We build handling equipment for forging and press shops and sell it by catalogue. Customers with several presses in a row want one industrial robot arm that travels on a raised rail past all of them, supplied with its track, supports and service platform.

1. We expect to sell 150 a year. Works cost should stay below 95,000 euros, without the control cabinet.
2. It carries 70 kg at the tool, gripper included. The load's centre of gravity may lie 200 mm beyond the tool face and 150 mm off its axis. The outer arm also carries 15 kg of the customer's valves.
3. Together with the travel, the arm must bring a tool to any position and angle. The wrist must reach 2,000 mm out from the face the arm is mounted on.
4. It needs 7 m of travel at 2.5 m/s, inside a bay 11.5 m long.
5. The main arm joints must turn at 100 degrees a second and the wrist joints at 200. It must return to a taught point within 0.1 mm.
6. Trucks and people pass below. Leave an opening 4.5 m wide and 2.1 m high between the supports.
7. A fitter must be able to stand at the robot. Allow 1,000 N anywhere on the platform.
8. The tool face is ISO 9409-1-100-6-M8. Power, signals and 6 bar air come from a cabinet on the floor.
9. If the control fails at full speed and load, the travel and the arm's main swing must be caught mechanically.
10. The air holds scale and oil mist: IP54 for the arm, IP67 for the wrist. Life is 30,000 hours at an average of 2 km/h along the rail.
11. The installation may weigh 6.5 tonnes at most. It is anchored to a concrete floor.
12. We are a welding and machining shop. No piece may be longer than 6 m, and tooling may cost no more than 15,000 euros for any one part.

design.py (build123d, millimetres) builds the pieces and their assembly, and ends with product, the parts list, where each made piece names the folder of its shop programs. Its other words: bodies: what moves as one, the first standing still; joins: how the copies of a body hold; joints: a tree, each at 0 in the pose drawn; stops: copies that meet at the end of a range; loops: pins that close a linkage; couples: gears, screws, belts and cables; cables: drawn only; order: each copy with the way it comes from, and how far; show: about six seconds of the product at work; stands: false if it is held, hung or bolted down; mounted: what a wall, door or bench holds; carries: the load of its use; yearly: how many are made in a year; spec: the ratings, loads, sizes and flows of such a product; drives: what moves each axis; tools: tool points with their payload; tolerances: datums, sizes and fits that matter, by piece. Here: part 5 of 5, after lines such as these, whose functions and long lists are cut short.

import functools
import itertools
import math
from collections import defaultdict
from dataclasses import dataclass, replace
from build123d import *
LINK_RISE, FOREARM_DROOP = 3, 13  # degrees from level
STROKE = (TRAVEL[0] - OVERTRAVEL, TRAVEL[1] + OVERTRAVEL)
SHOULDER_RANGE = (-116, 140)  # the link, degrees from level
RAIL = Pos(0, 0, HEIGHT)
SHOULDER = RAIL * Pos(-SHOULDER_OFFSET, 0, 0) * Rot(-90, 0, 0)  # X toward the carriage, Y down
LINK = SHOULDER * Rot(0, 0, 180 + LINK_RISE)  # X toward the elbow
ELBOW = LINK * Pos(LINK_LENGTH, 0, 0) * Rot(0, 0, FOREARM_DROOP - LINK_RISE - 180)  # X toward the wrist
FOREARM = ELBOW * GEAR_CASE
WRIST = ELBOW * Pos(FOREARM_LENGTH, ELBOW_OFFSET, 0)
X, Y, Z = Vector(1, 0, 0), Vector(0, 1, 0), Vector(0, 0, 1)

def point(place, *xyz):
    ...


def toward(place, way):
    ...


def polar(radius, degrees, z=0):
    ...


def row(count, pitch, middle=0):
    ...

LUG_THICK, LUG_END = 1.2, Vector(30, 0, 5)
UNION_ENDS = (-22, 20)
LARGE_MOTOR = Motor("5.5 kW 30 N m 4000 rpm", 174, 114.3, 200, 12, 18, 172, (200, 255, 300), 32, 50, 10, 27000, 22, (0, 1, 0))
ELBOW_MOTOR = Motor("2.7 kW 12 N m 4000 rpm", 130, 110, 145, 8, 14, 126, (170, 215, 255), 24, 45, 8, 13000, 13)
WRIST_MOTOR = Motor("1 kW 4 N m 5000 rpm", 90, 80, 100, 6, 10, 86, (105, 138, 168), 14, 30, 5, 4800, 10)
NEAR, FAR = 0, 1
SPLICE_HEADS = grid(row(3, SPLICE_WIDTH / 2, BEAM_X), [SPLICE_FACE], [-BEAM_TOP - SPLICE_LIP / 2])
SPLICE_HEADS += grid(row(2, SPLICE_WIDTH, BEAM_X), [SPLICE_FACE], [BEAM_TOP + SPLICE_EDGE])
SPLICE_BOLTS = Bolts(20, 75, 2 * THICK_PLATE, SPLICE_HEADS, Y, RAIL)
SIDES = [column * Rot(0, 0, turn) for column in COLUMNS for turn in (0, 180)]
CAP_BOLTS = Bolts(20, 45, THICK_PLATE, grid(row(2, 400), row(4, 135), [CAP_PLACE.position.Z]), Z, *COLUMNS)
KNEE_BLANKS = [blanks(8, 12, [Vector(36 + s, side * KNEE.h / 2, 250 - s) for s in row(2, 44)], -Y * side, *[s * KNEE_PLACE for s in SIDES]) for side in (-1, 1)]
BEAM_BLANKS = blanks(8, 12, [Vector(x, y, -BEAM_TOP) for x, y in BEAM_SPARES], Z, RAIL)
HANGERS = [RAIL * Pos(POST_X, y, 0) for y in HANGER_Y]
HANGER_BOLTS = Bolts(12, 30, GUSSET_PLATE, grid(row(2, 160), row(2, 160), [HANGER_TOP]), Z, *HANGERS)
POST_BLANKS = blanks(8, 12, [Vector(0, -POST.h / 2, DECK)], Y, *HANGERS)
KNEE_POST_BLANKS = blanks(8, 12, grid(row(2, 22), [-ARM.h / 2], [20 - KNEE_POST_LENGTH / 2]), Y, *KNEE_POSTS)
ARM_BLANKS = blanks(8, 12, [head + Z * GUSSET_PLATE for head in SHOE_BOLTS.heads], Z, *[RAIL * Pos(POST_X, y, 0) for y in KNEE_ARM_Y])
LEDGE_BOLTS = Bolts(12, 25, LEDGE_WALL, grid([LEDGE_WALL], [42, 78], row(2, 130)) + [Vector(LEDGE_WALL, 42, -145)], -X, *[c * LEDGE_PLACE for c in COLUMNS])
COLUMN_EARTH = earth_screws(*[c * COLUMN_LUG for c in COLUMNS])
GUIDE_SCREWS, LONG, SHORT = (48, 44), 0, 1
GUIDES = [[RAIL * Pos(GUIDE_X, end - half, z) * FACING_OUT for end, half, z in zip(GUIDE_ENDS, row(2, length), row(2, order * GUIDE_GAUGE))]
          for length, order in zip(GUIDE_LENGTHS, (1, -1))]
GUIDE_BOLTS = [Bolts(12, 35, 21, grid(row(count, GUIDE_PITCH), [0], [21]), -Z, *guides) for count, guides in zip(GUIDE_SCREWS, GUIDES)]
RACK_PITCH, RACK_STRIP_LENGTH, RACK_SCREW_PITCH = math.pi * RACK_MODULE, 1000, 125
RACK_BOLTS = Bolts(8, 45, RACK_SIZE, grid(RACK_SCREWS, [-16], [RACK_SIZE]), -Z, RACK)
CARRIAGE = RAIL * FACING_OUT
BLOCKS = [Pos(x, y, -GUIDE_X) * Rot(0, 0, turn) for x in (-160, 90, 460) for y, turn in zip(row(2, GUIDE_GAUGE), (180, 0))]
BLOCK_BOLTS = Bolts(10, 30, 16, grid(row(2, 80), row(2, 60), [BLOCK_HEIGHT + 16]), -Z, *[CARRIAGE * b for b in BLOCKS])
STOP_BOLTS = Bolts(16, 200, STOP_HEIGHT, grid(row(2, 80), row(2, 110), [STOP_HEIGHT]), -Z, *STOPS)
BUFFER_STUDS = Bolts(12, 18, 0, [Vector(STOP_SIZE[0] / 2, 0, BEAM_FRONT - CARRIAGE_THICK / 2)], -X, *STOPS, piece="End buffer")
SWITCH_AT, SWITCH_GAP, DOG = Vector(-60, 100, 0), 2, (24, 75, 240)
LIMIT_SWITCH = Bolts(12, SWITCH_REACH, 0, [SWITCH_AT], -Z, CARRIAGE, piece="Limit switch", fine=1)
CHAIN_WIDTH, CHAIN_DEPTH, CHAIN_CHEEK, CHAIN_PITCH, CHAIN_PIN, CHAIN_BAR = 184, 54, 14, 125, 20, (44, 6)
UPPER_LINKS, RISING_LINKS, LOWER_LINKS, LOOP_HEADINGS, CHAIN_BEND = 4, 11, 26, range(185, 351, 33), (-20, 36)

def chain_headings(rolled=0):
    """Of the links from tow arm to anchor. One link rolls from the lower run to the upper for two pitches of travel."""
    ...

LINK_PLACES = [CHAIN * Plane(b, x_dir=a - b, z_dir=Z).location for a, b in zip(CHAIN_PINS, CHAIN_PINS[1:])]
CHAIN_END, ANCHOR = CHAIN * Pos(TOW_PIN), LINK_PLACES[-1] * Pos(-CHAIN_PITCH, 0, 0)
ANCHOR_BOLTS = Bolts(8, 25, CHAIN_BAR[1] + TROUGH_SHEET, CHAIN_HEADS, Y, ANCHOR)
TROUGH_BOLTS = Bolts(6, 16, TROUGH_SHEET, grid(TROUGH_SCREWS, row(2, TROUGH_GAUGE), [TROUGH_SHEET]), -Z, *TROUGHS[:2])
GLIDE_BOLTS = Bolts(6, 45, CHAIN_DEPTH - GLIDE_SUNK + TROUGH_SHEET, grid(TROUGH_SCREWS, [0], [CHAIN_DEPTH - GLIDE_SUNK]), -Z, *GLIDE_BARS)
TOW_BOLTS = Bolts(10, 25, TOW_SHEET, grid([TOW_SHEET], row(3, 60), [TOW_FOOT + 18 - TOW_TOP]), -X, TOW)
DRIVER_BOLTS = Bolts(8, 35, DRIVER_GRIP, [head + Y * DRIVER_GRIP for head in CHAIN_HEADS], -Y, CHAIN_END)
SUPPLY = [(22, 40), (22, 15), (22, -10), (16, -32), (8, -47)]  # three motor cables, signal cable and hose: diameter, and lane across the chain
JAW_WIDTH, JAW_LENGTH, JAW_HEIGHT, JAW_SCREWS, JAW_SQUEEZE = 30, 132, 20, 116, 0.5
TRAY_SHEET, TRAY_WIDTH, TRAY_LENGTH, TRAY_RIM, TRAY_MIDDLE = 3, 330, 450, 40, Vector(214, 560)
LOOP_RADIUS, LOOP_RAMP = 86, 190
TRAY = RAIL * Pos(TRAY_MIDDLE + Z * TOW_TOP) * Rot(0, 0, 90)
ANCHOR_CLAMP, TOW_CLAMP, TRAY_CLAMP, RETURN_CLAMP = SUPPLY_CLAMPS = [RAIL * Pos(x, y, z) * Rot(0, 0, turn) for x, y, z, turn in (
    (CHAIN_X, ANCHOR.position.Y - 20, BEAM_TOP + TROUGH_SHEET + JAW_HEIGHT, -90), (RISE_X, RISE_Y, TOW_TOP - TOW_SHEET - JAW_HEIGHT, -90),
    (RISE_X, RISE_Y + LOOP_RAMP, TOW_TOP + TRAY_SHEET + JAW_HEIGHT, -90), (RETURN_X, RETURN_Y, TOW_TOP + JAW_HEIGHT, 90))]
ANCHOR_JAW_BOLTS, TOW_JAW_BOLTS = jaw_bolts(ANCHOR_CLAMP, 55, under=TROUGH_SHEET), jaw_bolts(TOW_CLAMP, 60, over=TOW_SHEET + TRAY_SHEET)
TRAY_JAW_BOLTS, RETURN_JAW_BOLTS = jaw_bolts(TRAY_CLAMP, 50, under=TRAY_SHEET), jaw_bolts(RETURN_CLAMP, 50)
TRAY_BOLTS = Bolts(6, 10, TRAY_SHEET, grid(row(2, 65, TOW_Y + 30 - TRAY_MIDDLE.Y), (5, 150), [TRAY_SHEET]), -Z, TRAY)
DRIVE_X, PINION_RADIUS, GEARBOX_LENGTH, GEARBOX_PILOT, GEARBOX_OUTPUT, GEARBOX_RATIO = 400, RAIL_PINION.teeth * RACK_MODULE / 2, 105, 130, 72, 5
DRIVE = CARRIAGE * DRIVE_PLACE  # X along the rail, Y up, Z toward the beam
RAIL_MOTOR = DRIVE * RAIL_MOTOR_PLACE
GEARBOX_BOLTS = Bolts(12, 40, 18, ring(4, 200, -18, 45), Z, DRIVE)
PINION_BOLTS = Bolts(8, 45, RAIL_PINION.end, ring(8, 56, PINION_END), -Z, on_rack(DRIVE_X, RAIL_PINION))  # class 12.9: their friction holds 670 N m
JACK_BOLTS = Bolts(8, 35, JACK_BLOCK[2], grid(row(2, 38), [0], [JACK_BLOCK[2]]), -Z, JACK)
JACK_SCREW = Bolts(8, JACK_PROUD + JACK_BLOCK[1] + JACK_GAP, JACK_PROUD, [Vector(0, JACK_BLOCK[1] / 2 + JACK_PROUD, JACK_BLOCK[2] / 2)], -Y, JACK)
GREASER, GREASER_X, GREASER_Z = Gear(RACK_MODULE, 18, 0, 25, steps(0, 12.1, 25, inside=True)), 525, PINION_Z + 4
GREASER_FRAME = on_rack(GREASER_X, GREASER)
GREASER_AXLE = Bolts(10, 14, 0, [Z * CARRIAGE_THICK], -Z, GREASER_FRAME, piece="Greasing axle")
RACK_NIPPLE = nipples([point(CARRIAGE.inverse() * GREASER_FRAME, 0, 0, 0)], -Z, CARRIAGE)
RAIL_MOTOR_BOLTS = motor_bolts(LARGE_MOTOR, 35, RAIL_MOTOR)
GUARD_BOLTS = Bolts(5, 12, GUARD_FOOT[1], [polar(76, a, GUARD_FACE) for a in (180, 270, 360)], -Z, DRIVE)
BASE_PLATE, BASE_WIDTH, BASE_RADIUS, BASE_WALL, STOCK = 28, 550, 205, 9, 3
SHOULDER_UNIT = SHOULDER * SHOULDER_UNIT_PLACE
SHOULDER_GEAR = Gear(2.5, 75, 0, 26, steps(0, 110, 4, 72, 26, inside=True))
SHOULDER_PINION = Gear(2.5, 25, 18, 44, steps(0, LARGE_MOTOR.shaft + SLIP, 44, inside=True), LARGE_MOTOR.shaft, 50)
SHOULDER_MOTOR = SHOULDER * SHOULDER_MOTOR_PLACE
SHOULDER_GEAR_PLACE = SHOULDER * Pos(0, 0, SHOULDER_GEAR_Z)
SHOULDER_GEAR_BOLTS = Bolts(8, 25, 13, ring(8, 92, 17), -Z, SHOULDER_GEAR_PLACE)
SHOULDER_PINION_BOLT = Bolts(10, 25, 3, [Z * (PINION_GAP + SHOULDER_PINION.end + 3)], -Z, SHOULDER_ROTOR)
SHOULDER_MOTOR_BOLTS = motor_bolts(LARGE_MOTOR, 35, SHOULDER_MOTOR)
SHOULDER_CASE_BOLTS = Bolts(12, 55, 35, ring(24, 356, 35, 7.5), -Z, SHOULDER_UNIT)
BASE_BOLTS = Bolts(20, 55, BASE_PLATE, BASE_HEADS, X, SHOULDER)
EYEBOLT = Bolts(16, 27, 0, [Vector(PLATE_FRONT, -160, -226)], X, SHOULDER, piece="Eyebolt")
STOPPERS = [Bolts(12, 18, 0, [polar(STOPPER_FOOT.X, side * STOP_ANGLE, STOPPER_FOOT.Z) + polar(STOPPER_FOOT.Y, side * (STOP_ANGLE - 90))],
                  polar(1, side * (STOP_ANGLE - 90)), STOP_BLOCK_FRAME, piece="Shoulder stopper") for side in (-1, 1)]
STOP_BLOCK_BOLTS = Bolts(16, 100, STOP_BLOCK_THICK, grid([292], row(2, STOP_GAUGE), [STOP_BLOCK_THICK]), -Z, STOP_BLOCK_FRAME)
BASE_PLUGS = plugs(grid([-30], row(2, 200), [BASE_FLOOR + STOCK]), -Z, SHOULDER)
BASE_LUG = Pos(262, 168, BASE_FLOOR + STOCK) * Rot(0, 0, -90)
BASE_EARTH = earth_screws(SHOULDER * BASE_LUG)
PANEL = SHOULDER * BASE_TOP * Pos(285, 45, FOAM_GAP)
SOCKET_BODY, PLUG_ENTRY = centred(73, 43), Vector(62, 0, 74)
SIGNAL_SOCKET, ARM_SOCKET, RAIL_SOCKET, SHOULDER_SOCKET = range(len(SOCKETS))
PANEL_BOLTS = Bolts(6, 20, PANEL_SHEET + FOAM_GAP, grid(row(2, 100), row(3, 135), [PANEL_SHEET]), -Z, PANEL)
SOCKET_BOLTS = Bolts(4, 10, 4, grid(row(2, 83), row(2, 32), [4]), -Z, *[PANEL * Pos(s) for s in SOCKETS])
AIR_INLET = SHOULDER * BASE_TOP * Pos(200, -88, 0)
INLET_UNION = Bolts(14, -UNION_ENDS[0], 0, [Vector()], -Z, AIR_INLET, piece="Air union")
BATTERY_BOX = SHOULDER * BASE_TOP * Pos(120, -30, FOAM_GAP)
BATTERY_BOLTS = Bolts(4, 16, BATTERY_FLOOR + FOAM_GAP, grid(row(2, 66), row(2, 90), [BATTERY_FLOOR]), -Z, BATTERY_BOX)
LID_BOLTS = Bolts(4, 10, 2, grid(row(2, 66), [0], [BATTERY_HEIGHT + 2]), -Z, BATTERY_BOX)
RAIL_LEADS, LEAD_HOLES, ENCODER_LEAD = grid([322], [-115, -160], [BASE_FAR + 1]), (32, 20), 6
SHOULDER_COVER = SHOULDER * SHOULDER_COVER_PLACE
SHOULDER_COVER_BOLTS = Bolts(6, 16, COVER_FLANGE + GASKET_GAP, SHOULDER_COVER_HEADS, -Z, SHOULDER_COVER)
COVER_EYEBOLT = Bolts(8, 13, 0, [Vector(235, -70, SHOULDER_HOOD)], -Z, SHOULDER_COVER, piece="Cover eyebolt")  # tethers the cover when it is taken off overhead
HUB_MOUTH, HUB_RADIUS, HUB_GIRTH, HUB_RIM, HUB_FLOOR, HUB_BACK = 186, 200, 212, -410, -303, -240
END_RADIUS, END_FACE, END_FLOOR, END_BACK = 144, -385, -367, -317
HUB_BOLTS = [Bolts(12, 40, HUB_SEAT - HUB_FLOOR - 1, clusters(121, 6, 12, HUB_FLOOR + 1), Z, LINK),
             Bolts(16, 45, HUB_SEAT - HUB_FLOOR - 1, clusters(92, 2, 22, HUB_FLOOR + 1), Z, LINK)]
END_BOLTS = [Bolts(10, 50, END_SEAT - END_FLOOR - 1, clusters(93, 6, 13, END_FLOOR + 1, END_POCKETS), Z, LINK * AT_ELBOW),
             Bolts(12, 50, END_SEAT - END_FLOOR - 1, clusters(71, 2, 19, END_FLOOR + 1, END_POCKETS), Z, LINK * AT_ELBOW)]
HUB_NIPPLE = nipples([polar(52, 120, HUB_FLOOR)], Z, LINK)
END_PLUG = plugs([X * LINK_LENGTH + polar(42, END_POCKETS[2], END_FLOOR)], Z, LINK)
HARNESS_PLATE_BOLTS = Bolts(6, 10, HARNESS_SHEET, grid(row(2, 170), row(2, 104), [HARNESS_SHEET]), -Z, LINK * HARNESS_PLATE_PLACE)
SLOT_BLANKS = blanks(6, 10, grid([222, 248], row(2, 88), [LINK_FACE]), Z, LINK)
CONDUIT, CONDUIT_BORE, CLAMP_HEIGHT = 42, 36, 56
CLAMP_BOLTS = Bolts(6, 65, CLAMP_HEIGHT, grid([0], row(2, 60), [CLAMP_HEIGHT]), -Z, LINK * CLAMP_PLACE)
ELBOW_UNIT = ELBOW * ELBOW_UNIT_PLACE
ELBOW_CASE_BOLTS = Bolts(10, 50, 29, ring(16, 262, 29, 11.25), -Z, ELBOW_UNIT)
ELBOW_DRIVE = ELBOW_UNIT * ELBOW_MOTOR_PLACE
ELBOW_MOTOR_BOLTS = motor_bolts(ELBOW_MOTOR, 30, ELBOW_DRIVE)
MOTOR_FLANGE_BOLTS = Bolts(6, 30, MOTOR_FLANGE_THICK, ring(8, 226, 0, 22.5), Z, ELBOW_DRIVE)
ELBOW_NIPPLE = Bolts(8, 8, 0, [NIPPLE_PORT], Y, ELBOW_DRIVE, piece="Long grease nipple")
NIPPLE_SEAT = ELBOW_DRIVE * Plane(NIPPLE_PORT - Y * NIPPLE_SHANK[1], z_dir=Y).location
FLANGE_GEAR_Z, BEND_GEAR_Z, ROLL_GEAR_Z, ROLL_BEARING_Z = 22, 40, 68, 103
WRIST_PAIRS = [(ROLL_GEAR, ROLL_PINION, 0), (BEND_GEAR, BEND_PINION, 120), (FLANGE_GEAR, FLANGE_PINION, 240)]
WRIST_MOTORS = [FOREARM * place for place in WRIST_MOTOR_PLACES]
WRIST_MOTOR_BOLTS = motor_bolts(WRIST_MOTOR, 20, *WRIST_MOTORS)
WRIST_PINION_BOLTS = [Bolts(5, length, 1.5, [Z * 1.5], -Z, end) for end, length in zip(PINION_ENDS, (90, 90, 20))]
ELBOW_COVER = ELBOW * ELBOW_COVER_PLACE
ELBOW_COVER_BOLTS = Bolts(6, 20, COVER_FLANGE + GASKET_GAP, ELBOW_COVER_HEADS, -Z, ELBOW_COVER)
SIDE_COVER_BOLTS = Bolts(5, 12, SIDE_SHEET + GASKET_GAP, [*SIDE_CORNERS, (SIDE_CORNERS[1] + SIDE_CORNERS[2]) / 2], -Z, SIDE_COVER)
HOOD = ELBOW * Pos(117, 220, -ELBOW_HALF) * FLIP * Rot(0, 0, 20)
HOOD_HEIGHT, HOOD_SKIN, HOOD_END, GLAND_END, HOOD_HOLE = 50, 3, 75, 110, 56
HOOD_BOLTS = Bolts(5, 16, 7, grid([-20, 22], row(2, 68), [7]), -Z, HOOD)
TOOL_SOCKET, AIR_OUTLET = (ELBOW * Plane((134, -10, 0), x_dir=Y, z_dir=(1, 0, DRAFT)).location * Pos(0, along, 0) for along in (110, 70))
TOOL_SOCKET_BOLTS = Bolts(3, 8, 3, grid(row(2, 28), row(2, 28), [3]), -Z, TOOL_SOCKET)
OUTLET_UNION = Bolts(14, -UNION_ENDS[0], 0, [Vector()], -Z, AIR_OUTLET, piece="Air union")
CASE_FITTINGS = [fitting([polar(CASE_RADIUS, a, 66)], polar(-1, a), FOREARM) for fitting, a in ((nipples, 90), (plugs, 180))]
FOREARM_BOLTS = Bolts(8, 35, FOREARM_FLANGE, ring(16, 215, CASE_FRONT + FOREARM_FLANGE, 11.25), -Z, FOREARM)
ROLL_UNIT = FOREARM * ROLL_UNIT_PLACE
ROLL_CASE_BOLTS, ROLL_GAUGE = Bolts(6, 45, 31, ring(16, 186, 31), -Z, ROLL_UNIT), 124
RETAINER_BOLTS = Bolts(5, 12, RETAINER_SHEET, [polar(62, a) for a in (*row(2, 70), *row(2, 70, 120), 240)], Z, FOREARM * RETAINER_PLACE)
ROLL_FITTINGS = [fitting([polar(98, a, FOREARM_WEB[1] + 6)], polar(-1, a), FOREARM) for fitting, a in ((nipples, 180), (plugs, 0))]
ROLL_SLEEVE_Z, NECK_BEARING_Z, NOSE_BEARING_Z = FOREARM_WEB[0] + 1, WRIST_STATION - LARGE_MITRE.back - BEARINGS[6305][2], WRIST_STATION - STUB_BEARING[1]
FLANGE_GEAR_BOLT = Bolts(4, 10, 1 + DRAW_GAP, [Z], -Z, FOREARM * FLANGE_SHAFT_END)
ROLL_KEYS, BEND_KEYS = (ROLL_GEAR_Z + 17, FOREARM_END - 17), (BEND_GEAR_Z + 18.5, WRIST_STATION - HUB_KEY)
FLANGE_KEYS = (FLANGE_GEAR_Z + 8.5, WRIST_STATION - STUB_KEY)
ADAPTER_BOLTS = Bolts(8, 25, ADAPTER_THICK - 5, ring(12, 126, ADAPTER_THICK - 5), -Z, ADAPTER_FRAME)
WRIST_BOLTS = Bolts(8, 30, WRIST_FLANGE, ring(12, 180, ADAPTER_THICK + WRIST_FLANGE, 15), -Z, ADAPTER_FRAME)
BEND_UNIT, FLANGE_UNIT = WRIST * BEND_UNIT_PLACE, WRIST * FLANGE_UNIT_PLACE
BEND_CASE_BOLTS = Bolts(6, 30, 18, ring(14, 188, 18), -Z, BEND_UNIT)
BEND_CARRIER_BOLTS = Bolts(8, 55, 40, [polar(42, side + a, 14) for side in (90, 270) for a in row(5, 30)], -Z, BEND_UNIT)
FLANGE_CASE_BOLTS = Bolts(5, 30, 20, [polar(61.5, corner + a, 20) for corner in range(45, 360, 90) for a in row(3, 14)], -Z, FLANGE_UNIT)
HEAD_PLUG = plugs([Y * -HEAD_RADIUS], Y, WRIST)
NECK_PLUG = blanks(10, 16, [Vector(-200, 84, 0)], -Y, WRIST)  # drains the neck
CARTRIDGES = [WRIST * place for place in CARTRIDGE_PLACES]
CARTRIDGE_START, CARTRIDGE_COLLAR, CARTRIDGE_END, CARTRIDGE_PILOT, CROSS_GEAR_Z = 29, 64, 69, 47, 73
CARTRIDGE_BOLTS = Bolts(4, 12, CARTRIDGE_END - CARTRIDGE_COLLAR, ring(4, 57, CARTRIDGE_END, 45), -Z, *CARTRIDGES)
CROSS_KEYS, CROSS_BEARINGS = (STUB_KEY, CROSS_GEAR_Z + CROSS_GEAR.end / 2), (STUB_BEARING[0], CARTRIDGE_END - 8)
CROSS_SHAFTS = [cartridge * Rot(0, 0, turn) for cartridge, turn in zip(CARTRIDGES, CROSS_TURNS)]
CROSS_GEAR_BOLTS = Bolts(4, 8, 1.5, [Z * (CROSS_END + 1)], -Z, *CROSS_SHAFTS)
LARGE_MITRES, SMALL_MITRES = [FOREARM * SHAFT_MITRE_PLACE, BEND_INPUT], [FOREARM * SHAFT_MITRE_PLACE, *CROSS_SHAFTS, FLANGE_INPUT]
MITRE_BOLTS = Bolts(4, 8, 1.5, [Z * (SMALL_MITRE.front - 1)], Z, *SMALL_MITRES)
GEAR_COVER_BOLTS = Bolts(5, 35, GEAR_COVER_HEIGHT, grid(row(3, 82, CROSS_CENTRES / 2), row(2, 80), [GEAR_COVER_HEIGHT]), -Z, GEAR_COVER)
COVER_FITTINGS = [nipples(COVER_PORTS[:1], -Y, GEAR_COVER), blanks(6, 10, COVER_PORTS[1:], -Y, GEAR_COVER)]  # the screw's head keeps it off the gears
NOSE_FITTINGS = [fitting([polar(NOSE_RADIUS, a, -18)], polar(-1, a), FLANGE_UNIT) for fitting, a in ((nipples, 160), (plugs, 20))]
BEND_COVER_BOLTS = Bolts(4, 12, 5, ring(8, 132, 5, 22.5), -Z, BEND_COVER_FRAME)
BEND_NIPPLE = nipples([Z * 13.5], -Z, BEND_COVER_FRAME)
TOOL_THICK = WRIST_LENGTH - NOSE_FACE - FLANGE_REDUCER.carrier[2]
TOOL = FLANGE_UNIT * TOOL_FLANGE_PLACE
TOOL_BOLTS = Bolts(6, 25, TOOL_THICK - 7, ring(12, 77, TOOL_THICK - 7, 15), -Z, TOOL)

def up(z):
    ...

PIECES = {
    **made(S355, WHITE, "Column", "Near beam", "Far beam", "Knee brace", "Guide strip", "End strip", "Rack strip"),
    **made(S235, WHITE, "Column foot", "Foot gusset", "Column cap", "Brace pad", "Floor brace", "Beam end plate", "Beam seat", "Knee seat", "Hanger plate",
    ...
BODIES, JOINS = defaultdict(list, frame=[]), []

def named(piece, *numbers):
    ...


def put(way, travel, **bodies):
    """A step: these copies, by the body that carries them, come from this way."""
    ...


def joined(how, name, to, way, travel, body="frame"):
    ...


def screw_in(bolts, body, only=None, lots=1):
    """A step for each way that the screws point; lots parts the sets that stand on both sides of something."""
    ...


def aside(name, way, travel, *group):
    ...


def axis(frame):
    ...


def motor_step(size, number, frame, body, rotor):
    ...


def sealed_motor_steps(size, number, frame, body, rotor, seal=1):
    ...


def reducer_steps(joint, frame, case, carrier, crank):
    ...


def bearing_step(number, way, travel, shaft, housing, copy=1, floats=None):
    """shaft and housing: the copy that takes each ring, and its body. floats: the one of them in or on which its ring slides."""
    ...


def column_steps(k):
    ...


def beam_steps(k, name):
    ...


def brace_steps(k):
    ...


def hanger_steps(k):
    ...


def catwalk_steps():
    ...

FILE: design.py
def jaw_steps(clamp, body, way=Z):
    return [put(way, 200, **{body: named("Cable clamp", 2 * SUPPLY_CLAMPS.index(clamp) + n)}) for n in (1, 2)]


def track_steps():
    return [*column_steps(0), *beam_steps(NEAR, "Near"), *screw_in(CAP_BOLTS, "frame", 0),
            *column_steps(1), *beam_steps(FAR, "Far"), *screw_in(CAP_BOLTS, "frame", 1),
            *screw_in(SPLICE_BOLTS, "frame"), put(Y, 60, frame=named("Nut M20", *range(1, len(SPLICE_HEADS) + 1))),
            *[joined("press", dowel, named("Beam end plate", 2, 3), -Y, 80) for dowel in named("Splice dowel", 1, 2)],
            *[step for k in range(len(SIDES)) for step in brace_steps(k)], put(X, 50, frame=named("Earth lug", 1, 2)), *screw_in(COLUMN_EARTH, "frame"),
            *[step for k in range(len(HANGERS)) for step in hanger_steps(k)], *screw_in(HANGER_BOLTS, "frame"),
            put(-X, 300, frame=named("Catwalk ledge", 1, 2)), *screw_in(LEDGE_BOLTS, "frame"), *catwalk_steps(),
            *[step for bolts in (*KNEE_BLANKS, BEAM_BLANKS, POST_BLANKS, KNEE_POST_BLANKS, ARM_BLANKS) for step in screw_in(bolts, "frame")],
            put(-X, 200, frame=named("Long guide rail", 1, 2)), *screw_in(GUIDE_BOLTS[LONG], "frame"),
            put(-X, 200, frame=named("Short guide rail", 1, 2)), *screw_in(GUIDE_BOLTS[SHORT], "frame"),
            put(-X, 200, frame=named("Rack")), *screw_in(RACK_BOLTS, "frame"),
            put(Z, 200, frame=named("Chain trough", 1, 2, 3, 4)), *screw_in(TROUGH_BOLTS, "frame"),
            put(Z, 200, frame=named("Glide bar", 1, 2, 3, 4)), *screw_in(GLIDE_BOLTS, "frame"),
            put(Z, 200, frame=named("Chain anchor")), *screw_in(ANCHOR_BOLTS, "frame"), *jaw_steps(ANCHOR_CLAMP, "frame"), *screw_in(ANCHOR_JAW_BOLTS, "frame")]


CHAIN_BODIES = [f"chain_{k + 1}" for k in range(len(LINK_PLACES))]


def chain_steps():
    """Each link's cheeks are sprung open over its neighbour's pins."""
    return [{"put": put(Z, 0, **{body: named("Chain link", k + 1)})["put"], "in_place": "opened"} for k, body in enumerate(CHAIN_BODIES)][::-1]


def tray_steps():
    return [*jaw_steps(TOW_CLAMP, "carriage", Y), put(Z, 60, carriage=named("Cable tray")), *screw_in(TRAY_BOLTS, "carriage"),
            *jaw_steps(TRAY_CLAMP, "carriage"), *jaw_steps(RETURN_CLAMP, "carriage"),
            *[step for bolts in (TOW_JAW_BOLTS, TRAY_JAW_BOLTS, RETURN_JAW_BOLTS) for step in screw_in(bolts, "carriage")],
            {**put(-Z, 30, carriage=named("Nut M6", 1, 2, 3, 4)), "path": [Z * -30, Y * 400]}]


def carriage_steps():
    return [put(-Y, 3300, carriage=named("Guide block", *range(1, len(BLOCKS) + 1))),
            *aside("carriage", -X, 600, put(-X, 50, carriage=named("Carriage plate")),
                   *[joined("press", dowel, ["Carriage plate-1"], -X, 50, "carriage") for dowel in named("Dowel", 1, 2)],
                   put(X, 100, carriage=named("Tow arm")), *screw_in(TOW_BOLTS, "carriage"), *screw_in(LIMIT_SWITCH, "carriage"),
                   put(X, 100, carriage=named("Pinion guard")), *screw_in(GUARD_BOLTS, "carriage"),
                   put(X, 60, carriage=GREASER_AXLE.names, greasing_pinion=named("Greasing pinion")), *screw_in(RACK_NIPPLE, "carriage")),
            *screw_in(BLOCK_BOLTS, "carriage"), put(Y, 300, carriage=named("Chain end link")), *screw_in(DRIVER_BOLTS, "carriage"),
            {**put(-Z, 30, carriage=named("Nut M8", 1, 2)), "path": [Z * -30, Y * 200]}, *tray_steps(), *chain_steps(),
            put(-X, 250, frame=named("End stop", 1, 2)), *screw_in(STOP_BOLTS, "frame"), *screw_in(BUFFER_STUDS, "frame")]


def rail_drive_steps():
    return [put(-X, 30, carriage=named("Jack block")), *screw_in(JACK_BOLTS, "carriage"),
            *aside("jack screw", -Z, 60, *screw_in(JACK_SCREW, "carriage"), put(Z, 50, carriage=named("Nut M8", 3))),
            *aside("rail gearbox", -X, 300,
                   put(-X, 50, carriage=named("Rail gearbox case"), rail_pinion=named("Rail gearbox output"), rail_rotor=named("Rail gearbox input")),
                   put(X, 60, rail_pinion=named("Rail pinion")), *screw_in(PINION_BOLTS, "rail_pinion")),
            *screw_in(GEARBOX_BOLTS, "carriage"), motor_step("Large", 1, RAIL_MOTOR, "carriage", "rail_rotor"), *screw_in(RAIL_MOTOR_BOLTS, "carriage")]


def shoulder_steps():
    return [*aside("base", -X, 200, put(-X, 50, carriage=named("Shoulder base")),
                   *[joined("press", dowel, ["Shoulder base-1"], -Y, 80, "carriage") for dowel in named("Stop dowel", 1, 2)]),
            *screw_in(BASE_BOLTS, "carriage"), put(Y, 90, carriage=named("Large grommet") + named("Grommet")),
            {**put(Y, 200, carriage=named("Earth lug", 3)), "path": [Y * 200, X * -600]},
            *[step for fitting in (BASE_EARTH, EYEBOLT, BASE_PLUGS, INLET_UNION) for step in screw_in(fitting, "carriage")],
            *aside("stop", -Y, 150, put(-Y, 50, carriage=named("Stop block")), *[step for stopper in STOPPERS for step in screw_in(stopper, "carriage")]),
            *screw_in(STOP_BLOCK_BOLTS, "carriage"),
            joined("press", "Cable tube-1", ["Shoulder base-1"], Y, 400, "carriage"),
            *aside("shoulder motor", Y, 500, *sealed_motor_steps("Large", 2, SHOULDER_MOTOR, "carriage", "shoulder_rotor"),
                   put(-Y, 80, shoulder_rotor=named("Shoulder pinion")),
                   put(-Y, 30, shoulder_rotor=named("Washer M10")), *screw_in(SHOULDER_PINION_BOLT, "shoulder_rotor")),
            *screw_in(SHOULDER_MOTOR_BOLTS, "carriage"),
            *aside("shoulder reducer", -Y, 300, *reducer_steps("Shoulder", SHOULDER_UNIT, "carriage", "lower_link", "shoulder_input"),
                   put(Y, 50, shoulder_input=named("Shoulder gear")), *screw_in(SHOULDER_GEAR_BOLTS, "shoulder_input")),
            *screw_in(SHOULDER_CASE_BOLTS, "carriage"),
            *[put(axis(PANEL), 100, carriage=named(name)) for name in ("Connector gasket", "Connector plate")], *screw_in(PANEL_BOLTS, "carriage"),
            put(axis(PANEL), 100, carriage=named("Base socket", 1, 2, 3, 4)), *screw_in(SOCKET_BOLTS, "carriage"),
            put(axis(PANEL), 100, carriage=named("Base plug", 1, 2, 3, 4)),
            *[put(axis(PANEL), 100, carriage=named(name)) for name in ("Battery gasket", "Battery box")], *screw_in(BATTERY_BOLTS, "carriage"),
            *[put(axis(PANEL), 100, carriage=names) for names in (named("Cell", 1, 2, 3, 4), named("Battery lid"))], *screw_in(LID_BOLTS, "carriage"),
            *rail_drive_steps(), *[{**put(-X, 600, carriage=named(name)), "path": [axis(SHOULDER_COVER) * 10, X * -600]} for name in ("Shoulder gasket", "Shoulder cover")],
            *screw_in(SHOULDER_COVER_BOLTS, "carriage", lots=2), *screw_in(COVER_EYEBOLT, "carriage"),
            *aside("link", -Y, 250, put(-Y, 50, lower_link=named("Lower link")), joined("press", "Tube seal-1", ["Lower link-1"], Y, 150, "lower_link")),
            *[step for bolts in (*HUB_BOLTS, HUB_NIPPLE, END_PLUG, SLOT_BLANKS) for step in screw_in(bolts, "lower_link")],
            put(-Y, 100, lower_link=named("Harness plate") + named("Conduit clamp")),
            *screw_in(HARNESS_PLATE_BOLTS, "lower_link"), *screw_in(CLAMP_BOLTS, "lower_link")]


FORWARD, KEY_SIDE = axis(FOREARM), toward(FOREARM, X)
WRIST_AXES = ("roll", "bend", "flange")


def wrist_motor_steps(k, name):
    rotor = f"{name}_rotor"
    return [*aside(f"{name} motor", -FORWARD, 450, *sealed_motor_steps("Wrist", k + 1, FOREARM, "upper_arm", rotor, k + 1),
                   put(FORWARD, 50, **{rotor: named(f"{name.title()} pinion")}),
                   put(FORWARD, 30, **{rotor: named("Washer M5", k + 1)}), *screw_in(WRIST_PINION_BOLTS[k], rotor)),
            *screw_in(WRIST_MOTOR_BOLTS, "upper_arm", k)]


def elbow_steps():
    drive, fit_drive = aside("elbow drive", -Y, 450, *reducer_steps("Elbow", ELBOW_UNIT, "upper_arm", "lower_link", "elbow_rotor"),
                             put(Y, 60, upper_arm=named("Elbow motor flange")), *screw_in(MOTOR_FLANGE_BOLTS, "upper_arm"))
    return [drive, *aside("elbow", Y, 200, put(Y, 50, upper_arm=named("Elbow housing")), fit_drive, *screw_in(ELBOW_CASE_BOLTS, "upper_arm"),
                          put(-axis(NIPPLE_SEAT), 30, upper_arm=named("Sealing washer")),
                          *[step for fitting in (ELBOW_NIPPLE, *CASE_FITTINGS, OUTLET_UNION) for step in screw_in(fitting, "upper_arm")],
                          put(-Y, 200, upper_arm=named("Conduit elbow") + named("Conduit gland")), *screw_in(HOOD_BOLTS, "upper_arm"),
                          put(axis(TOOL_SOCKET), 120, upper_arm=named("Tool socket")), *screw_in(TOOL_SOCKET_BOLTS, "upper_arm")),
            *[step for bolts in END_BOLTS for step in screw_in(bolts, "lower_link")],
            *aside("elbow motor", Y, 500, *sealed_motor_steps("Elbow", 1, ELBOW_DRIVE, "upper_arm", "elbow_rotor")), *screw_in(ELBOW_MOTOR_BOLTS, "upper_arm"),
            *[step for k, name in enumerate(WRIST_AXES) for step in wrist_motor_steps(k, name)],
            *[put(axis(ELBOW_COVER), 200, upper_arm=named(name)) for name in ("Elbow gasket", "Elbow cover")], *screw_in(ELBOW_COVER_BOLTS, "upper_arm"),
            *[put(Y, 60, upper_arm=named(name)) for name in ("Side gasket", "Elbow side cover")], *screw_in(SIDE_COVER_BOLTS, "upper_arm")]


def small_mitre_steps(k, body):
    way = -axis(SMALL_MITRES[k])
    return [put(way, 40, **{body: named("Small mitre gear", k + 1)}), put(way, 20, **{body: named("Washer M4", k + 4)}), *screw_in(MITRE_BOLTS, body, k)]


def large_mitre_steps(k, shaft, body):
    return [joined("press", f"Large mitre gear-{k + 1}", [shaft], -axis(LARGE_MITRES[k]), 60, body)]


def steady_steps(steady, outer_tube, way):
    return [put(way, 260, flange_shaft=named("Bearing 6701 inner", steady), bend_shaft=named("Bearing 6701 outer", steady)),
            put(way, 260, flange_shaft=named("Distance tube", outer_tube))]


def forearm_steps():
    roll, bend, flange = [(f"{name.title()} shaft-1", f"{name}_shaft") for name in WRIST_AXES]
    reducer, fit_reducer = aside("roll reducer", FORWARD, 100, *reducer_steps("Roll", ROLL_UNIT, "upper_arm", "wrist", "roll_shaft"))
    shaft, fit_shaft = aside("inner shaft", FORWARD, 900, put(FORWARD, 50, flange_shaft=[flange[0]]),
                             *[put(FORWARD, 700, flange_shaft=named("Distance tube", n)) for n in (2, 3)], *steady_steps(2, 4, FORWARD))
    return [joined("press", "Small dowel-1", ["Elbow housing-1"], FORWARD, 30, "upper_arm"), reducer, shaft, *aside(
        "forearm", FORWARD, 120, put(FORWARD, 50, upper_arm=named("Forearm")), *[step for fitting in ROLL_FITTINGS for step in screw_in(fitting, "upper_arm")],
        *[joined("press", seal, ["Forearm-1"], way, 70, "upper_arm") for seal, way in (("Root seal-1", -FORWARD), ("Web seal-1", FORWARD))],
        *[bearing_step(6905, -FORWARD, 30, (f"{name.title()} pinion-1", f"{name}_rotor"), ("Forearm-1", "upper_arm"), k + 1, f"{name.title()} pinion-1")
          for k, name in enumerate(WRIST_AXES[:2])],
        bearing_step(6908, -FORWARD, 50, roll, ("Forearm-1", "upper_arm")), put(-FORWARD, 40, upper_arm=named("Bearing plate")), *screw_in(RETAINER_BOLTS, "upper_arm"),
        put(FORWARD, 600, roll_shaft=[roll[0]]), {**put(KEY_SIDE, 10, roll_shaft=named("Low key", 2)), "path": [KEY_SIDE * 10, FORWARD * 60]},
        put(-FORWARD, 40, roll_shaft=named("Roll spacer")), put(KEY_SIDE, 150, roll_shaft=named("Low key", 1)),
        joined("press", "Roll gear-1", roll[:1], -FORWARD, 50, roll[1]),
        fit_reducer, *screw_in(ROLL_CASE_BOLTS, "upper_arm"), put(FORWARD, 50, wrist=named("Wrist adapter")), *screw_in(ADAPTER_BOLTS, "wrist"),
        bearing_step(16005, -FORWARD, 40, bend, ("Roll gear-1", roll[1]), floats="Roll gear-1"), put(FORWARD, 700, bend_shaft=[bend[0]]),
        put(FORWARD, 260, wrist=named("Neck sleeve")), bearing_step(6305, FORWARD, 60, bend, ("Wrist body-1", "wrist")),
        put(-FORWARD, 40, bend_shaft=named("Bend spacer")), put(KEY_SIDE, 150, bend_shaft=named("Low key", 3, 4)), put(-FORWARD, 50, bend_gear=named("Bend gear")),
        *large_mitre_steps(0, *bend), fit_shaft, bearing_step(6001, FORWARD, 40, flange, ("Large mitre gear-1", bend[1]), 5),
        joined("snap", "Snap ring-1", ["Large mitre gear-1"], FORWARD, 30, bend[1]),
        put(FORWARD, 30, flange_shaft=named("Mitre shim")), put(FORWARD, 30, flange_shaft=named("Small key", 2)), *small_mitre_steps(0, flange[1]),
        *steady_steps(1, 1, -FORWARD),
        bearing_step(6201, -FORWARD, 40, flange, ("Bend gear-1", "bend_gear"), floats="Bend gear-1"), put(-FORWARD, 30, flange_shaft=named("Flange spacer")),
        put(KEY_SIDE, 150, flange_shaft=named("Small key", 1)), put(-FORWARD, 40, flange_gear=named("Flange gear")),
        put(-FORWARD, 20, flange_shaft=named("Washer M4", 3)), *screw_in(FLANGE_GEAR_BOLT, "flange_shaft"),
        put(FORWARD, 300, wrist=named("Wrist body")), *screw_in(WRIST_BOLTS, "wrist")), *screw_in(FOREARM_BOLTS, "upper_arm", lots=2)]


def cartridge_steps(k, body, gear):
    shaft, sleeve = (f"Cross shaft-{k + 1}", body), (f"Cartridge-{k + 1}", "swing")
    keys = [put(way, 30, **{body: named("Small key", 2 * k + n)}) for n, way in ((3, Y), (4, -Y))]
    return [*aside(f"cartridge {k + 1}", -Y, 120, put(Y, 50, swing=[sleeve[0]]), bearing_step(6001, Y, 30, shaft, sleeve, 2 * k + 1),
                   put(-Y, 80, **{body: [shaft[0]]}), bearing_step(6001, -Y, 50, shaft, sleeve, 2 * k + 2),
                   put(Y, 30, **{body: named("Mitre shim", k + 2)}), keys[0], *small_mitre_steps(k + 1, body)),
            *screw_in(CARTRIDGE_BOLTS, "swing", k), put(-Y, 50, **{body: named("Cross spacer", k + 1)}),
            keys[1], put(-Y, 50, **{gear: named("Cross gear", k + 1)}),
            put(-Y, 20, **{body: named("Washer M4", k + 1)}), *screw_in(CROSS_GEAR_BOLTS, body, k)]


def wrist_steps():
    return [*screw_in(HEAD_PLUG, "wrist"), *screw_in(NECK_PLUG, "wrist"), bearing_step(6809, -Y, 80, ("Cartridge-1", "swing"), ("Wrist body-1", "wrist")),
            joined("press", "Head seal-1", ["Wrist body-1"], -Y, 40, "wrist"), put(FORWARD, 160, swing=named("Swing housing")),
            *aside("bend reducer", Y, 120, *reducer_steps("Bend", BEND_UNIT, "swing", "wrist", "bend_input"), *large_mitre_steps(1, "Bend reducer input-1", "bend_input")),
            *screw_in(BEND_CARRIER_BOLTS, "wrist"), *screw_in(BEND_CASE_BOLTS, "swing"),
            put(Y, 50, swing=named("Bend cover")), *screw_in(BEND_COVER_BOLTS, "swing"), *screw_in(BEND_NIPPLE, "swing"),
            *cartridge_steps(0, "first_cross", "cross_gear"), *cartridge_steps(1, "second_cross", "second_cross"),
            put(-Y, 60, swing=named("Gear cover")), *screw_in(GEAR_COVER_BOLTS, "swing"),
            *aside("flange reducer", FORWARD, 70, *reducer_steps("Flange", FLANGE_UNIT, "swing", "flange", "flange_input"),
                   put(-FORWARD, 30, flange_input=named("Mitre shim", 4)), put(-FORWARD, 30, flange_input=named("Small key", 7)),
                   *small_mitre_steps(3, "flange_input")),
            *[step for bolts in (FLANGE_CASE_BOLTS, *COVER_FITTINGS, *NOSE_FITTINGS) for step in screw_in(bolts, "swing")],
            joined("press", "Small dowel-2", ["Flange reducer carrier-1"], FORWARD, 30, "flange"), put(FORWARD, 40, flange=named("Tool flange")), *screw_in(TOOL_BOLTS, "flange")]


ORDER = [*track_steps(), *carriage_steps(), *shoulder_steps(), *elbow_steps(), *forearm_steps(), *wrist_steps()]


# ---------------------------------------------------------------- motion
def hinge(name, on, moves, frame, span=None):
    return {"name": name, "type": "hinge", "on": on, "moves": moves, "at": frame.position, "axis": axis(frame), **({"range": span} if span else {})}


def spindle(body, on, frame):
    return hinge(body.replace("_", " "), on, body, frame)


def couple(follows, drive, ratio, *between, **more):
    return {"follows": follows, "drive": drive, "ratio": ratio, "between": between, **more}


def reduced(follows, joint, ratio, output="carrier"):
    return couple(follows, joint, ratio, f"{joint.title()} reducer input-1", f"{joint.title()} reducer {output}-1", unit=True)


def servo(joint, motor, number, rated, peak, speed, **more):
    return {"joint": joint, "by": [f"{motor} motor stator-{number}", f"{motor} motor rotor-{number}"], "rated": rated, "peak": peak, "speed": speed, "brake": True, **more}


def keyed(gear, shaft, frame, size, z):
    return {"between": [gear, shaft], "at": point(frame, size / 2, 0, z), "axis": axis(frame)}


def chain_bends(rolled=0):
    """At each link's pins."""
    headings = chain_headings(rolled)
    return [after - before for before, after in zip(headings, headings[1:] + [360])]


CHAIN_HINGES = [{**hinge(body.replace("_", " "), on, body, place, [bend - limit for limit in CHAIN_BEND[::-1]]), "limp": True}
                for body, on, place, bend in zip(CHAIN_BODIES, CHAIN_BODIES[1:] + ["frame"], LINK_PLACES, chain_bends())]
ARM_AXES = ("shoulder", "elbow", *WRIST_AXES)


def go(seconds, *values):
    return {"move": dict(zip(ARM_AXES, values)), "seconds": seconds}


def run(start, end):
    """Along the rail, from so many rolled links to so many. The two links at the tow arm find their own angles."""
    way, moves = 1 if end > start else -1, []
    for rolled in range(start + way, end + way, way):
        chain = [(joint["name"], drawn - bend) for joint, drawn, bend in zip(CHAIN_HINGES, chain_bends(), chain_bends(rolled))]
        moves.append({"move": {"rail": 2 * CHAIN_PITCH * rolled, **dict(chain[2:])}, "seconds": 0.3 if rolled in (start + way, end) else 0.15, "steady": True})
    return moves


# ---------------------------------------------------------------- harness
def course(runs):
    """Runs of (body, frame, points in it), as stations (body, point, way). The way is that of the arc through a point and its two neighbours."""
    bodies, places = zip(*[(body, point(frame, Vector(p))) for body, frame, *points in runs for p in points])
    legs = [(b - a) / (b - a).length ** 2 for a, b in zip(places, places[1:])]
    return [[body, p, (a + b).normalized()] for body, p, a, b in zip(bodies, places, legs[:1] + legs, legs + legs[-1:])]


def cable(d, finish, *runs):
    return {"d": d, "finish": finish, "through": course(runs)}


def strand(lay, side, *runs):
    """The runs of one lead of a bundle. lay: its place off the bundle's middle, along side and across it."""
    points = []
    for body, p, way in course(runs):
        side = (side - way * side.dot(way)).normalized()
        points.append((body, Pos(), p + side * lay[0] + side.cross(way) * lay[1]))
    return points


STRAIGHT = 5  # where a lead leaves its plug


def into(body, frame, plug, outlet=-Z):
    return body, frame, plug + Vector(outlet) * STRAIGHT, plug


def into_motor(body, frame, motor, encoder=False):
    return into(body, frame, motor.encoder_plug()) if encoder else into(body, frame, motor.power_plug(), motor.outlet)


def from_socket(k, x, y=0):
    return "carriage", SOCKET_BOLTS.frames[k], *[(x, y, z) for z in (0, -STRAIGHT)]


def into_socket(k, x, y=0):
    return into("carriage", SOCKET_BOLTS.frames[k], Vector(x, y))


def in_base(*points):
    return "carriage", SHOULDER, *points


def through_grommet(k):
    return in_base(RAIL_LEADS[k] - Z * BASE_WALL, RAIL_LEADS[k])


POWER, SIGNAL, SLEEVE, AIR, EARTH, SHEATH = "#d9661f rubber", "#2f7d3c rubber", "#8d9db4 rubber", "#2a6fd0 plastic", "#9acd32 rubber", "black rubber"


def chain_cable(k, finish, end, *via):
    """From the anchor's clamp through every link, up onto the tray and round its loop, and down to the base."""
    d, lane = SUPPLY[k]
    middle, jaws = (CHAIN_PITCH / 2, 0, lane), [(x, lane, 0) for x in row(2, -JAW_WIDTH)]
    start, fall = TRAY_CLAMP.position.Y + JAW_WIDTH / 2 - TRAY_MIDDLE.Y, (JAW_HEIGHT - d / 2) / 4
    loop = [X * start + polar(LOOP_RADIUS + lane, 45 * n - 90, TRAY_SHEET + JAW_HEIGHT - n * fall) for n in range(1, 5)]
    return cable(d, finish, ("frame", ANCHOR_CLAMP, *jaws[::-1]), *[(body, place, middle) for body, place in zip(CHAIN_BODIES, LINK_PLACES)][::-1],
                 ("carriage", CHAIN_END, middle), ("carriage", TOW_CLAMP, *jaws), ("carriage", TRAY_CLAMP, *jaws),
                 ("carriage", TRAY, *loop, loop[-1] - X * STRAIGHT), ("carriage", RETURN_CLAMP, *jaws), ("carriage", RAIL, *via), end)


def supply_cable(k, socket, *via):
    return chain_cable(k, SHEATH, into("carriage", SOCKET_BOLTS.frames[socket], PLUG_ENTRY, X), *via)


# The arm's harness runs unbroken from the base's sockets to each motor; inside the conduit it isn't drawn
# Diameter and lay of its leads: elbow motor, three wrist motors, their four encoders, tool socket, air
HARNESS = [(ELBOW_MOTOR.lead, (6, 9)), *[(WRIST_MOTOR.lead, lay) for lay in ((12, -2), (5, -11), (0, -2))],
           *[(ENCODER_LEAD, lay) for lay in ((-14, -1), (-12, -7), (-11, 8), (-8, 2))], (9, (-5, -12)), (8, (-5, 12))]
CONDUIT_START = Vector(95, 0, -347)


def arm_lead(k, *runs, end=()):
    """From the conduit's mouth through the cable tube, and over the shoulder motor."""
    d, lay = HARNESS[k]
    return cable(d, SHEATH, *strand(lay, toward(LINK, -Y), ("lower_link", LINK, CONDUIT_START, CONDUIT_START - X * 10, (51, 0, -341), (21, 0, -320), (0, 0, -279)),
                                    in_base((0, 0, -200), (-8, -3, -71), (-2, -35, -15), (27, -86, 14), (67, -117, 16)), *runs), *end)

def elbow_lead(k, end, *via):
    """From the conduit's gland round the flanged elbow, and through the housing."""
    d, lay = HARNESS[k]
    bend = [(GLAND_END, 0, HOOD_HEIGHT / 2), (95, 0, HOOD_HEIGHT / 2), (57, 0, 24), (27, 0, 19), (-11, 0, -13), (-14, 0, -18)]
    return cable(d, SHEATH, *strand(lay, toward(HOOD, Y), ("upper_arm", HOOD, *bend)), ("upper_arm", ELBOW, *via), end)


def wrist_plug(k, encoder=False):
    return into_motor("upper_arm", WRIST_MOTORS[k], WRIST_MOTOR, encoder)


CABLES = [
    supply_cable(0, SHOULDER_SOCKET, (86, 222, 375), (75, 185, 359), (30, 151, 320)),
    supply_cable(1, RAIL_SOCKET, (109, 186, 374), (49, 98, 322)),
    supply_cable(2, ARM_SOCKET, (131, 158, 373), (60, 37, 317)),
    supply_cable(3, SIGNAL_SOCKET, (151, 124, 372), (68, -26, 316)),
    chain_cable(4, AIR, into("carriage", AIR_INLET, Z * UNION_ENDS[1], Z), (173, 126, 373), (79, -39, 316), (-45, -97, 301), (-159, -92, 284)),
    *[arm_lead(k, in_base((191, -139, 9), (243, -165, 9)), into_socket(ARM_SOCKET, -14)) for k in range(4)],
    *[arm_lead(k, in_base((170, -138, -17), (247, -161, -51)), into_socket(SIGNAL_SOCKET, -14, 2)) for k in range(4, 9)],
    arm_lead(9, in_base((167, -141, -52)), end=[into("carriage", AIR_INLET, Z * UNION_ENDS[0])]),
    # Its loop, 950 long, swings over the link's end, and needs 900 with bends of R126 when the gland is farthest. The gland never passes the girder
    cable(CONDUIT, SLEEVE, ("lower_link", LINK, CONDUIT_START, (190, 0, -344), (270, 0, -326), (440, 0, -326), (520, 0, -352), (600, 0, -387), (655, 0, -389),
                            (715, -10, -425), (745, -55, -530), (730, -150, -620), (685, -255, -610), (655, -290, -510)),
          ("upper_arm", HOOD, (205, -10, 170), (197, 0, 78), (160, 0, HOOD_HEIGHT / 2 + 13), (GLAND_END, 0, HOOD_HEIGHT / 2))),
    cable(LARGE_MOTOR.lead, POWER, from_socket(SHOULDER_SOCKET, -14), into_motor("carriage", SHOULDER_MOTOR, LARGE_MOTOR)),
    cable(ENCODER_LEAD, SIGNAL, from_socket(SIGNAL_SOCKET, 12, 8), in_base((281, -136, -26), (215, -81, 106), (196, -66, 188), (189, -45, 223), (191, -9, 220)),
          into_motor("carriage", SHOULDER_MOTOR, LARGE_MOTOR, True)),
    cable(LARGE_MOTOR.lead, POWER, from_socket(RAIL_SOCKET, 14), in_base((296, -186, 84), (303, -156, 99)), through_grommet(0), in_base((265, -181, 344), (245, -193, 352), (138, -196, 390)),
          into_motor("carriage", RAIL_MOTOR, LARGE_MOTOR)),
    cable(ENCODER_LEAD, SHEATH, from_socket(SIGNAL_SOCKET, 24, 8), in_base((321, -177, -23), (335, -161, 45)), through_grommet(1),
          in_base((295, -168, 364), (121, -188, 362), (-59, -119, 420), (-49, -95, 442)), into_motor("carriage", RAIL_MOTOR, LARGE_MOTOR, True)),
    cable(5, "grey rubber", from_socket(SIGNAL_SOCKET, 24, -8), in_base((296, -120, -64), (290, 43, -57)), into("carriage", CARRIAGE, SWITCH_AT + Z * 40, Z)),
    cable(4, SHEATH, from_socket(SIGNAL_SOCKET, 12, -8), in_base((271, -184, -85), (216, -162, -80), (120, -165, -32)), into("carriage", BATTERY_BOX, Vector())),
    cable(6, EARTH, from_socket(ARM_SOCKET, 18), in_base((294, -111, -5), (258, 53, -49)), into("carriage", SHOULDER * BASE_LUG, LUG_END, X)),
    elbow_lead(0, into_motor("upper_arm", ELBOW_DRIVE, ELBOW_MOTOR), (-21, 190, -116), (-81, 180, -107), (-127, 108, -24), (-121, 76, 9), (-90, 12, 11)),
    elbow_lead(1, wrist_plug(2), (34, 199, -119), (4, 217, -68), (-66, 211, -48), (-79, 160, -103)),
    elbow_lead(2, wrist_plug(1), (74, 182, -102), (-28, 187, -66), (-80, 142, 17), (-52, 118, 98)),
    elbow_lead(3, wrist_plug(0), (89, 214, -114), (-38, 159, -129), (-80, 192, -128), (-71, 241, -73)),
    elbow_lead(4, wrist_plug(0, True), (50, 232, -121), (-65, 220, -107), (-83, 229, -51)),
    elbow_lead(5, wrist_plug(1, True), (52, 222, -97), (-32, 192, -35), (-70, 174, 3), (-80, 141, 83)),
    elbow_lead(6, wrist_plug(2, True), (51, 241, -123), (-44, 219, -128), (-87, 157, -106)),
    elbow_lead(7, into_motor("upper_arm", ELBOW_DRIVE, ELBOW_MOTOR, True), (62, 151, -120), (80, 69, -114), (62, 57, -4), (-8, 43, 66)),
    elbow_lead(8, into("upper_arm", TOOL_SOCKET, Z * -24), (103, 211, -119), (64, 101, -104), (50, 39, 39)),
    elbow_lead(9, into("upper_arm", AIR_OUTLET, Z * UNION_ENDS[0]), (62, 220, -125), (92, 62, -110), (66, 33, -12)),
]

product = {
    "name": "Side-slung rail robot, 70 kg",
    "yearly": 150,
    "pieces": PIECES,
    "bodies": BODIES,
    # Welds are MAG fillets. Every screw has threadlocker, which also seals the through holes,
    # and the metal joints of base, reducers, forearm and wrist have liquid gasket; neither is listed
    "joins": JOINS,
    "joints": [
        # From buffer to buffer; the controller keeps to TRAVEL
        {"name": "rail", "type": "slide", "on": "frame", "moves": "carriage", "at": GUIDES[LONG][0].position, "axis": Y, "range": STROKE},
        # The arm's own range, with a stopper 1 degree past each end. Catwalk and chain stand inside it, as the presses do, and are zones that the
        # controller's safety monitor bars: the elbow's corner can reach the kerb from 65 degrees down, and the link the chain from 135 up
        hinge("shoulder", "carriage", "lower_link", SHOULDER * up(HUB_BACK), [end - LINK_RISE for end in SHOULDER_RANGE]),
        hinge("elbow", "lower_link", "upper_arm", ELBOW * up(END_BACK), (-1, 285)),
        hinge("roll", "upper_arm", "wrist", ROLL_UNIT, (-360, 360)),
        hinge("bend", "wrist", "swing", WRIST, (-125, 125)),
        hinge("flange", "swing", "flange", TOOL, (-360, 360)),
        spindle("rail_pinion", "carriage", DRIVE), spindle("rail_rotor", "carriage", RAIL_MOTOR), spindle("greasing_pinion", "carriage", GREASER_FRAME * up(GREASER_Z)),
        spindle("shoulder_input", "carriage", SHOULDER_GEAR_PLACE), spindle("shoulder_rotor", "carriage", SHOULDER_MOTOR),
        spindle("elbow_rotor", "upper_arm", ELBOW_DRIVE),
        spindle("roll_shaft", "upper_arm", FOREARM * up(ROLL_BEARING_Z)),
        spindle("bend_gear", "upper_arm", FOREARM * up(BEND_GEAR_Z)), spindle("flange_gear", "upper_arm", FOREARM * up(FLANGE_GEAR_Z)),
        spindle("bend_shaft", "wrist", FOREARM * up(NECK_BEARING_Z)), spindle("flange_shaft", "wrist", FOREARM * up(NOSE_BEARING_Z)),
        *[spindle(f"{name}_rotor", "upper_arm", frame) for name, frame in zip(WRIST_AXES, WRIST_MOTORS)],
        spindle("bend_input", "wrist", BEND_UNIT), spindle("flange_input", "swing", FLANGE_UNIT),
        spindle("first_cross", "wrist", CARTRIDGES[0] * up(CARTRIDGE_START)), spindle("cross_gear", "swing", CARTRIDGES[0] * up(CROSS_GEAR_Z)),
        spindle("second_cross", "swing", CARTRIDGES[1] * up(CARTRIDGE_COLLAR)),
        *CHAIN_HINGES[::-1],
    ],
    "stops": [{"joint": "rail", "at": end, "between": ["Carriage plate-1", buffer]} for end, buffer in zip(STROKE, BUFFER_STUDS.names)],
    "couples": [
        couple("rail pinion", "rail", math.degrees(1 / PINION_RADIUS), "Rail pinion-1", "Rack-1"),
        couple("greasing pinion", "rail", 360 / GREASER.teeth / RACK_PITCH, "Greasing pinion-1", "Rack-1"),
        couple("rail rotor", "rail pinion", GEARBOX_RATIO, "Rail gearbox input-1", "Rail gearbox output-1", unit=True),
        reduced("shoulder input", "shoulder", -59),
        couple("shoulder rotor", "shoulder input", SHOULDER_GEAR.teeth / SHOULDER_PINION.teeth, "Shoulder pinion-1", "Shoulder gear-1"),
        reduced("elbow rotor", "elbow", 171),
        reduced("roll shaft", "roll", -43), reduced("bend input", "bend", 60, "case"), reduced("flange input", "flange", -59),
        couple("bend shaft", "bend input", 1, "Large mitre gear-1", "Large mitre gear-2"),
        couple("second cross", "flange input", -1, "Small mitre gear-3", "Small mitre gear-4"),
        couple("cross gear", "second cross", -1, "Cross gear-1", "Cross gear-2"),
        couple("flange shaft", "first cross", 1, "Small mitre gear-1", "Small mitre gear-2"),
        *[couple(f"{name} rotor", driven, -wheel.teeth / pinion.teeth, f"{name.title()} pinion-1", f"{name.title()} gear-1")
          for name, driven, (wheel, pinion, _) in zip(WRIST_AXES, ("roll shaft", "bend gear", "flange gear"), WRIST_PAIRS)],
    ],
    # Rated: the motor's torque x the ratio x 0.8 (0.9 on the rail, 0.7 through the wrist's gears), and no more than the reducer's rating.
    # The flange's motor turns with both roll and bend; only bend is named
    "drives": [servo("rail", "Large", 1, 3000, 8000, 3000), servo("shoulder", "Large", 2, 4250, 11000, 120), servo("elbow", "Elbow", 1, 1600, 4000, 120),
               servo("roll", "Wrist", 1, 325, 850, 225), servo("bend", "Wrist", 2, 305, 800, 225, **{"with": "roll"}),
               servo("flange", "Wrist", 3, 235, 600, 225, **{"with": "bend"})],
    "tools": [{"on": "Tool flange-1", "at": point(TOOL, 0, 0, TOOL_THICK), "payload_kg": 70}],
    # These three gears are keyed fast to their shafts, and the bend gear is pressed on. Each is a body of its own, with its key for a loop's pin,
    # because gear and shaft count their turns from different links, which is how roll and bend add to the motors' turns
    "loops": [keyed("bend_gear", "bend_shaft", FOREARM, 25, BEND_KEYS[0]), keyed("flange_gear", "flange_shaft", FOREARM, 12, FLANGE_KEYS[0]),
              keyed("cross_gear", "first_cross", CROSS_SHAFTS[0], 12, CROSS_KEYS[1]),
              {"between": [CHAIN_BODIES[0], "carriage"], "at": CHAIN_END.position, "axis": axis(CHAIN_END)}],  # the chain's moving end
    # The cabinet (380 to 575 V three-phase, 2.5 kW on average), with its breaker and fuses, is left out. Four cables and a hose come through the chain:
    #   sockets 3 and 4, rail and shoulder motor: an amplifier output each, 200 V, 38 A at rated torque and 100 A for a second, through 100 A contacts
    #     and its own cable of 4 x 10 mm2, 22 across all the way to the motor and good for a steady 50 A.
    #   socket 2, elbow and wrist motors: four outputs, 200 V, 14 A on 4 x 2.5 mm2 (13 across) and 5 A each on 4 x 1 mm2 (10 across), through the cable tube
    #     and the conduit to each motor's plug. Its earth contact is wired to the base's lug; each motor has an earth core, and each column a lug.
    #   Each motor's lead also carries its brake's output, 90 V DC 0.4 A. The stop circuit's two contactors cut all of these, and the brakes close.
    #   socket 1, signals: 5 V 0.3 A and a serial pair for each encoder, whose counts the four C cells (6 V) keep; 24 V and an input for the
    #     limit switch; 24 V 2 A, 8 inputs and 8 outputs for the tool socket.
    #   air, 6 bar: from the base's union, beside the harness, to the union on the elbow. The valves are the tool's.
    "cables": CABLES,
    "tolerances": {"together": [["Stop block", "Shoulder base"]]},
    "order": ORDER,  # the harness is laid before the harness plate and the covers go on, and the baths are greased last
    "show": [go(1, 25, 85, 0, -35, 0), *run(0, 11), go(1, -30, 125, 0, -18, 180), go(1.6, 30, 110, 180, 70, -180),
             go(1, 25, 85, 0, -35, 0), *run(11, 0), go(1, 0, 0, 0, 0, 0)],
    "stands": False,
    "mounted": named("Column foot", 1, 2) + named("Brace pad", 4, 8, 12, 16),  # by the site's anchors
    "carries": [{"on": named("Mesh panel", 4), "newtons": 1000}],  # a fitter on the catwalk
    "spec": {"grams": 5470000, "mates": [["Tool flange-1", "PCD 100"]],
             "flows": [{"of": "grease", "bar": 1, "bore": 4, **dict(zip(("in", "out"), [point(f.frames[0], f.heads[0] + f.way * 14) for f in bath]))}
                       for bath in ((ELBOW_NIPPLE, END_PLUG), CASE_FITTINGS, ROLL_FITTINGS, COVER_FITTINGS, NOSE_FITTINGS)]},
}
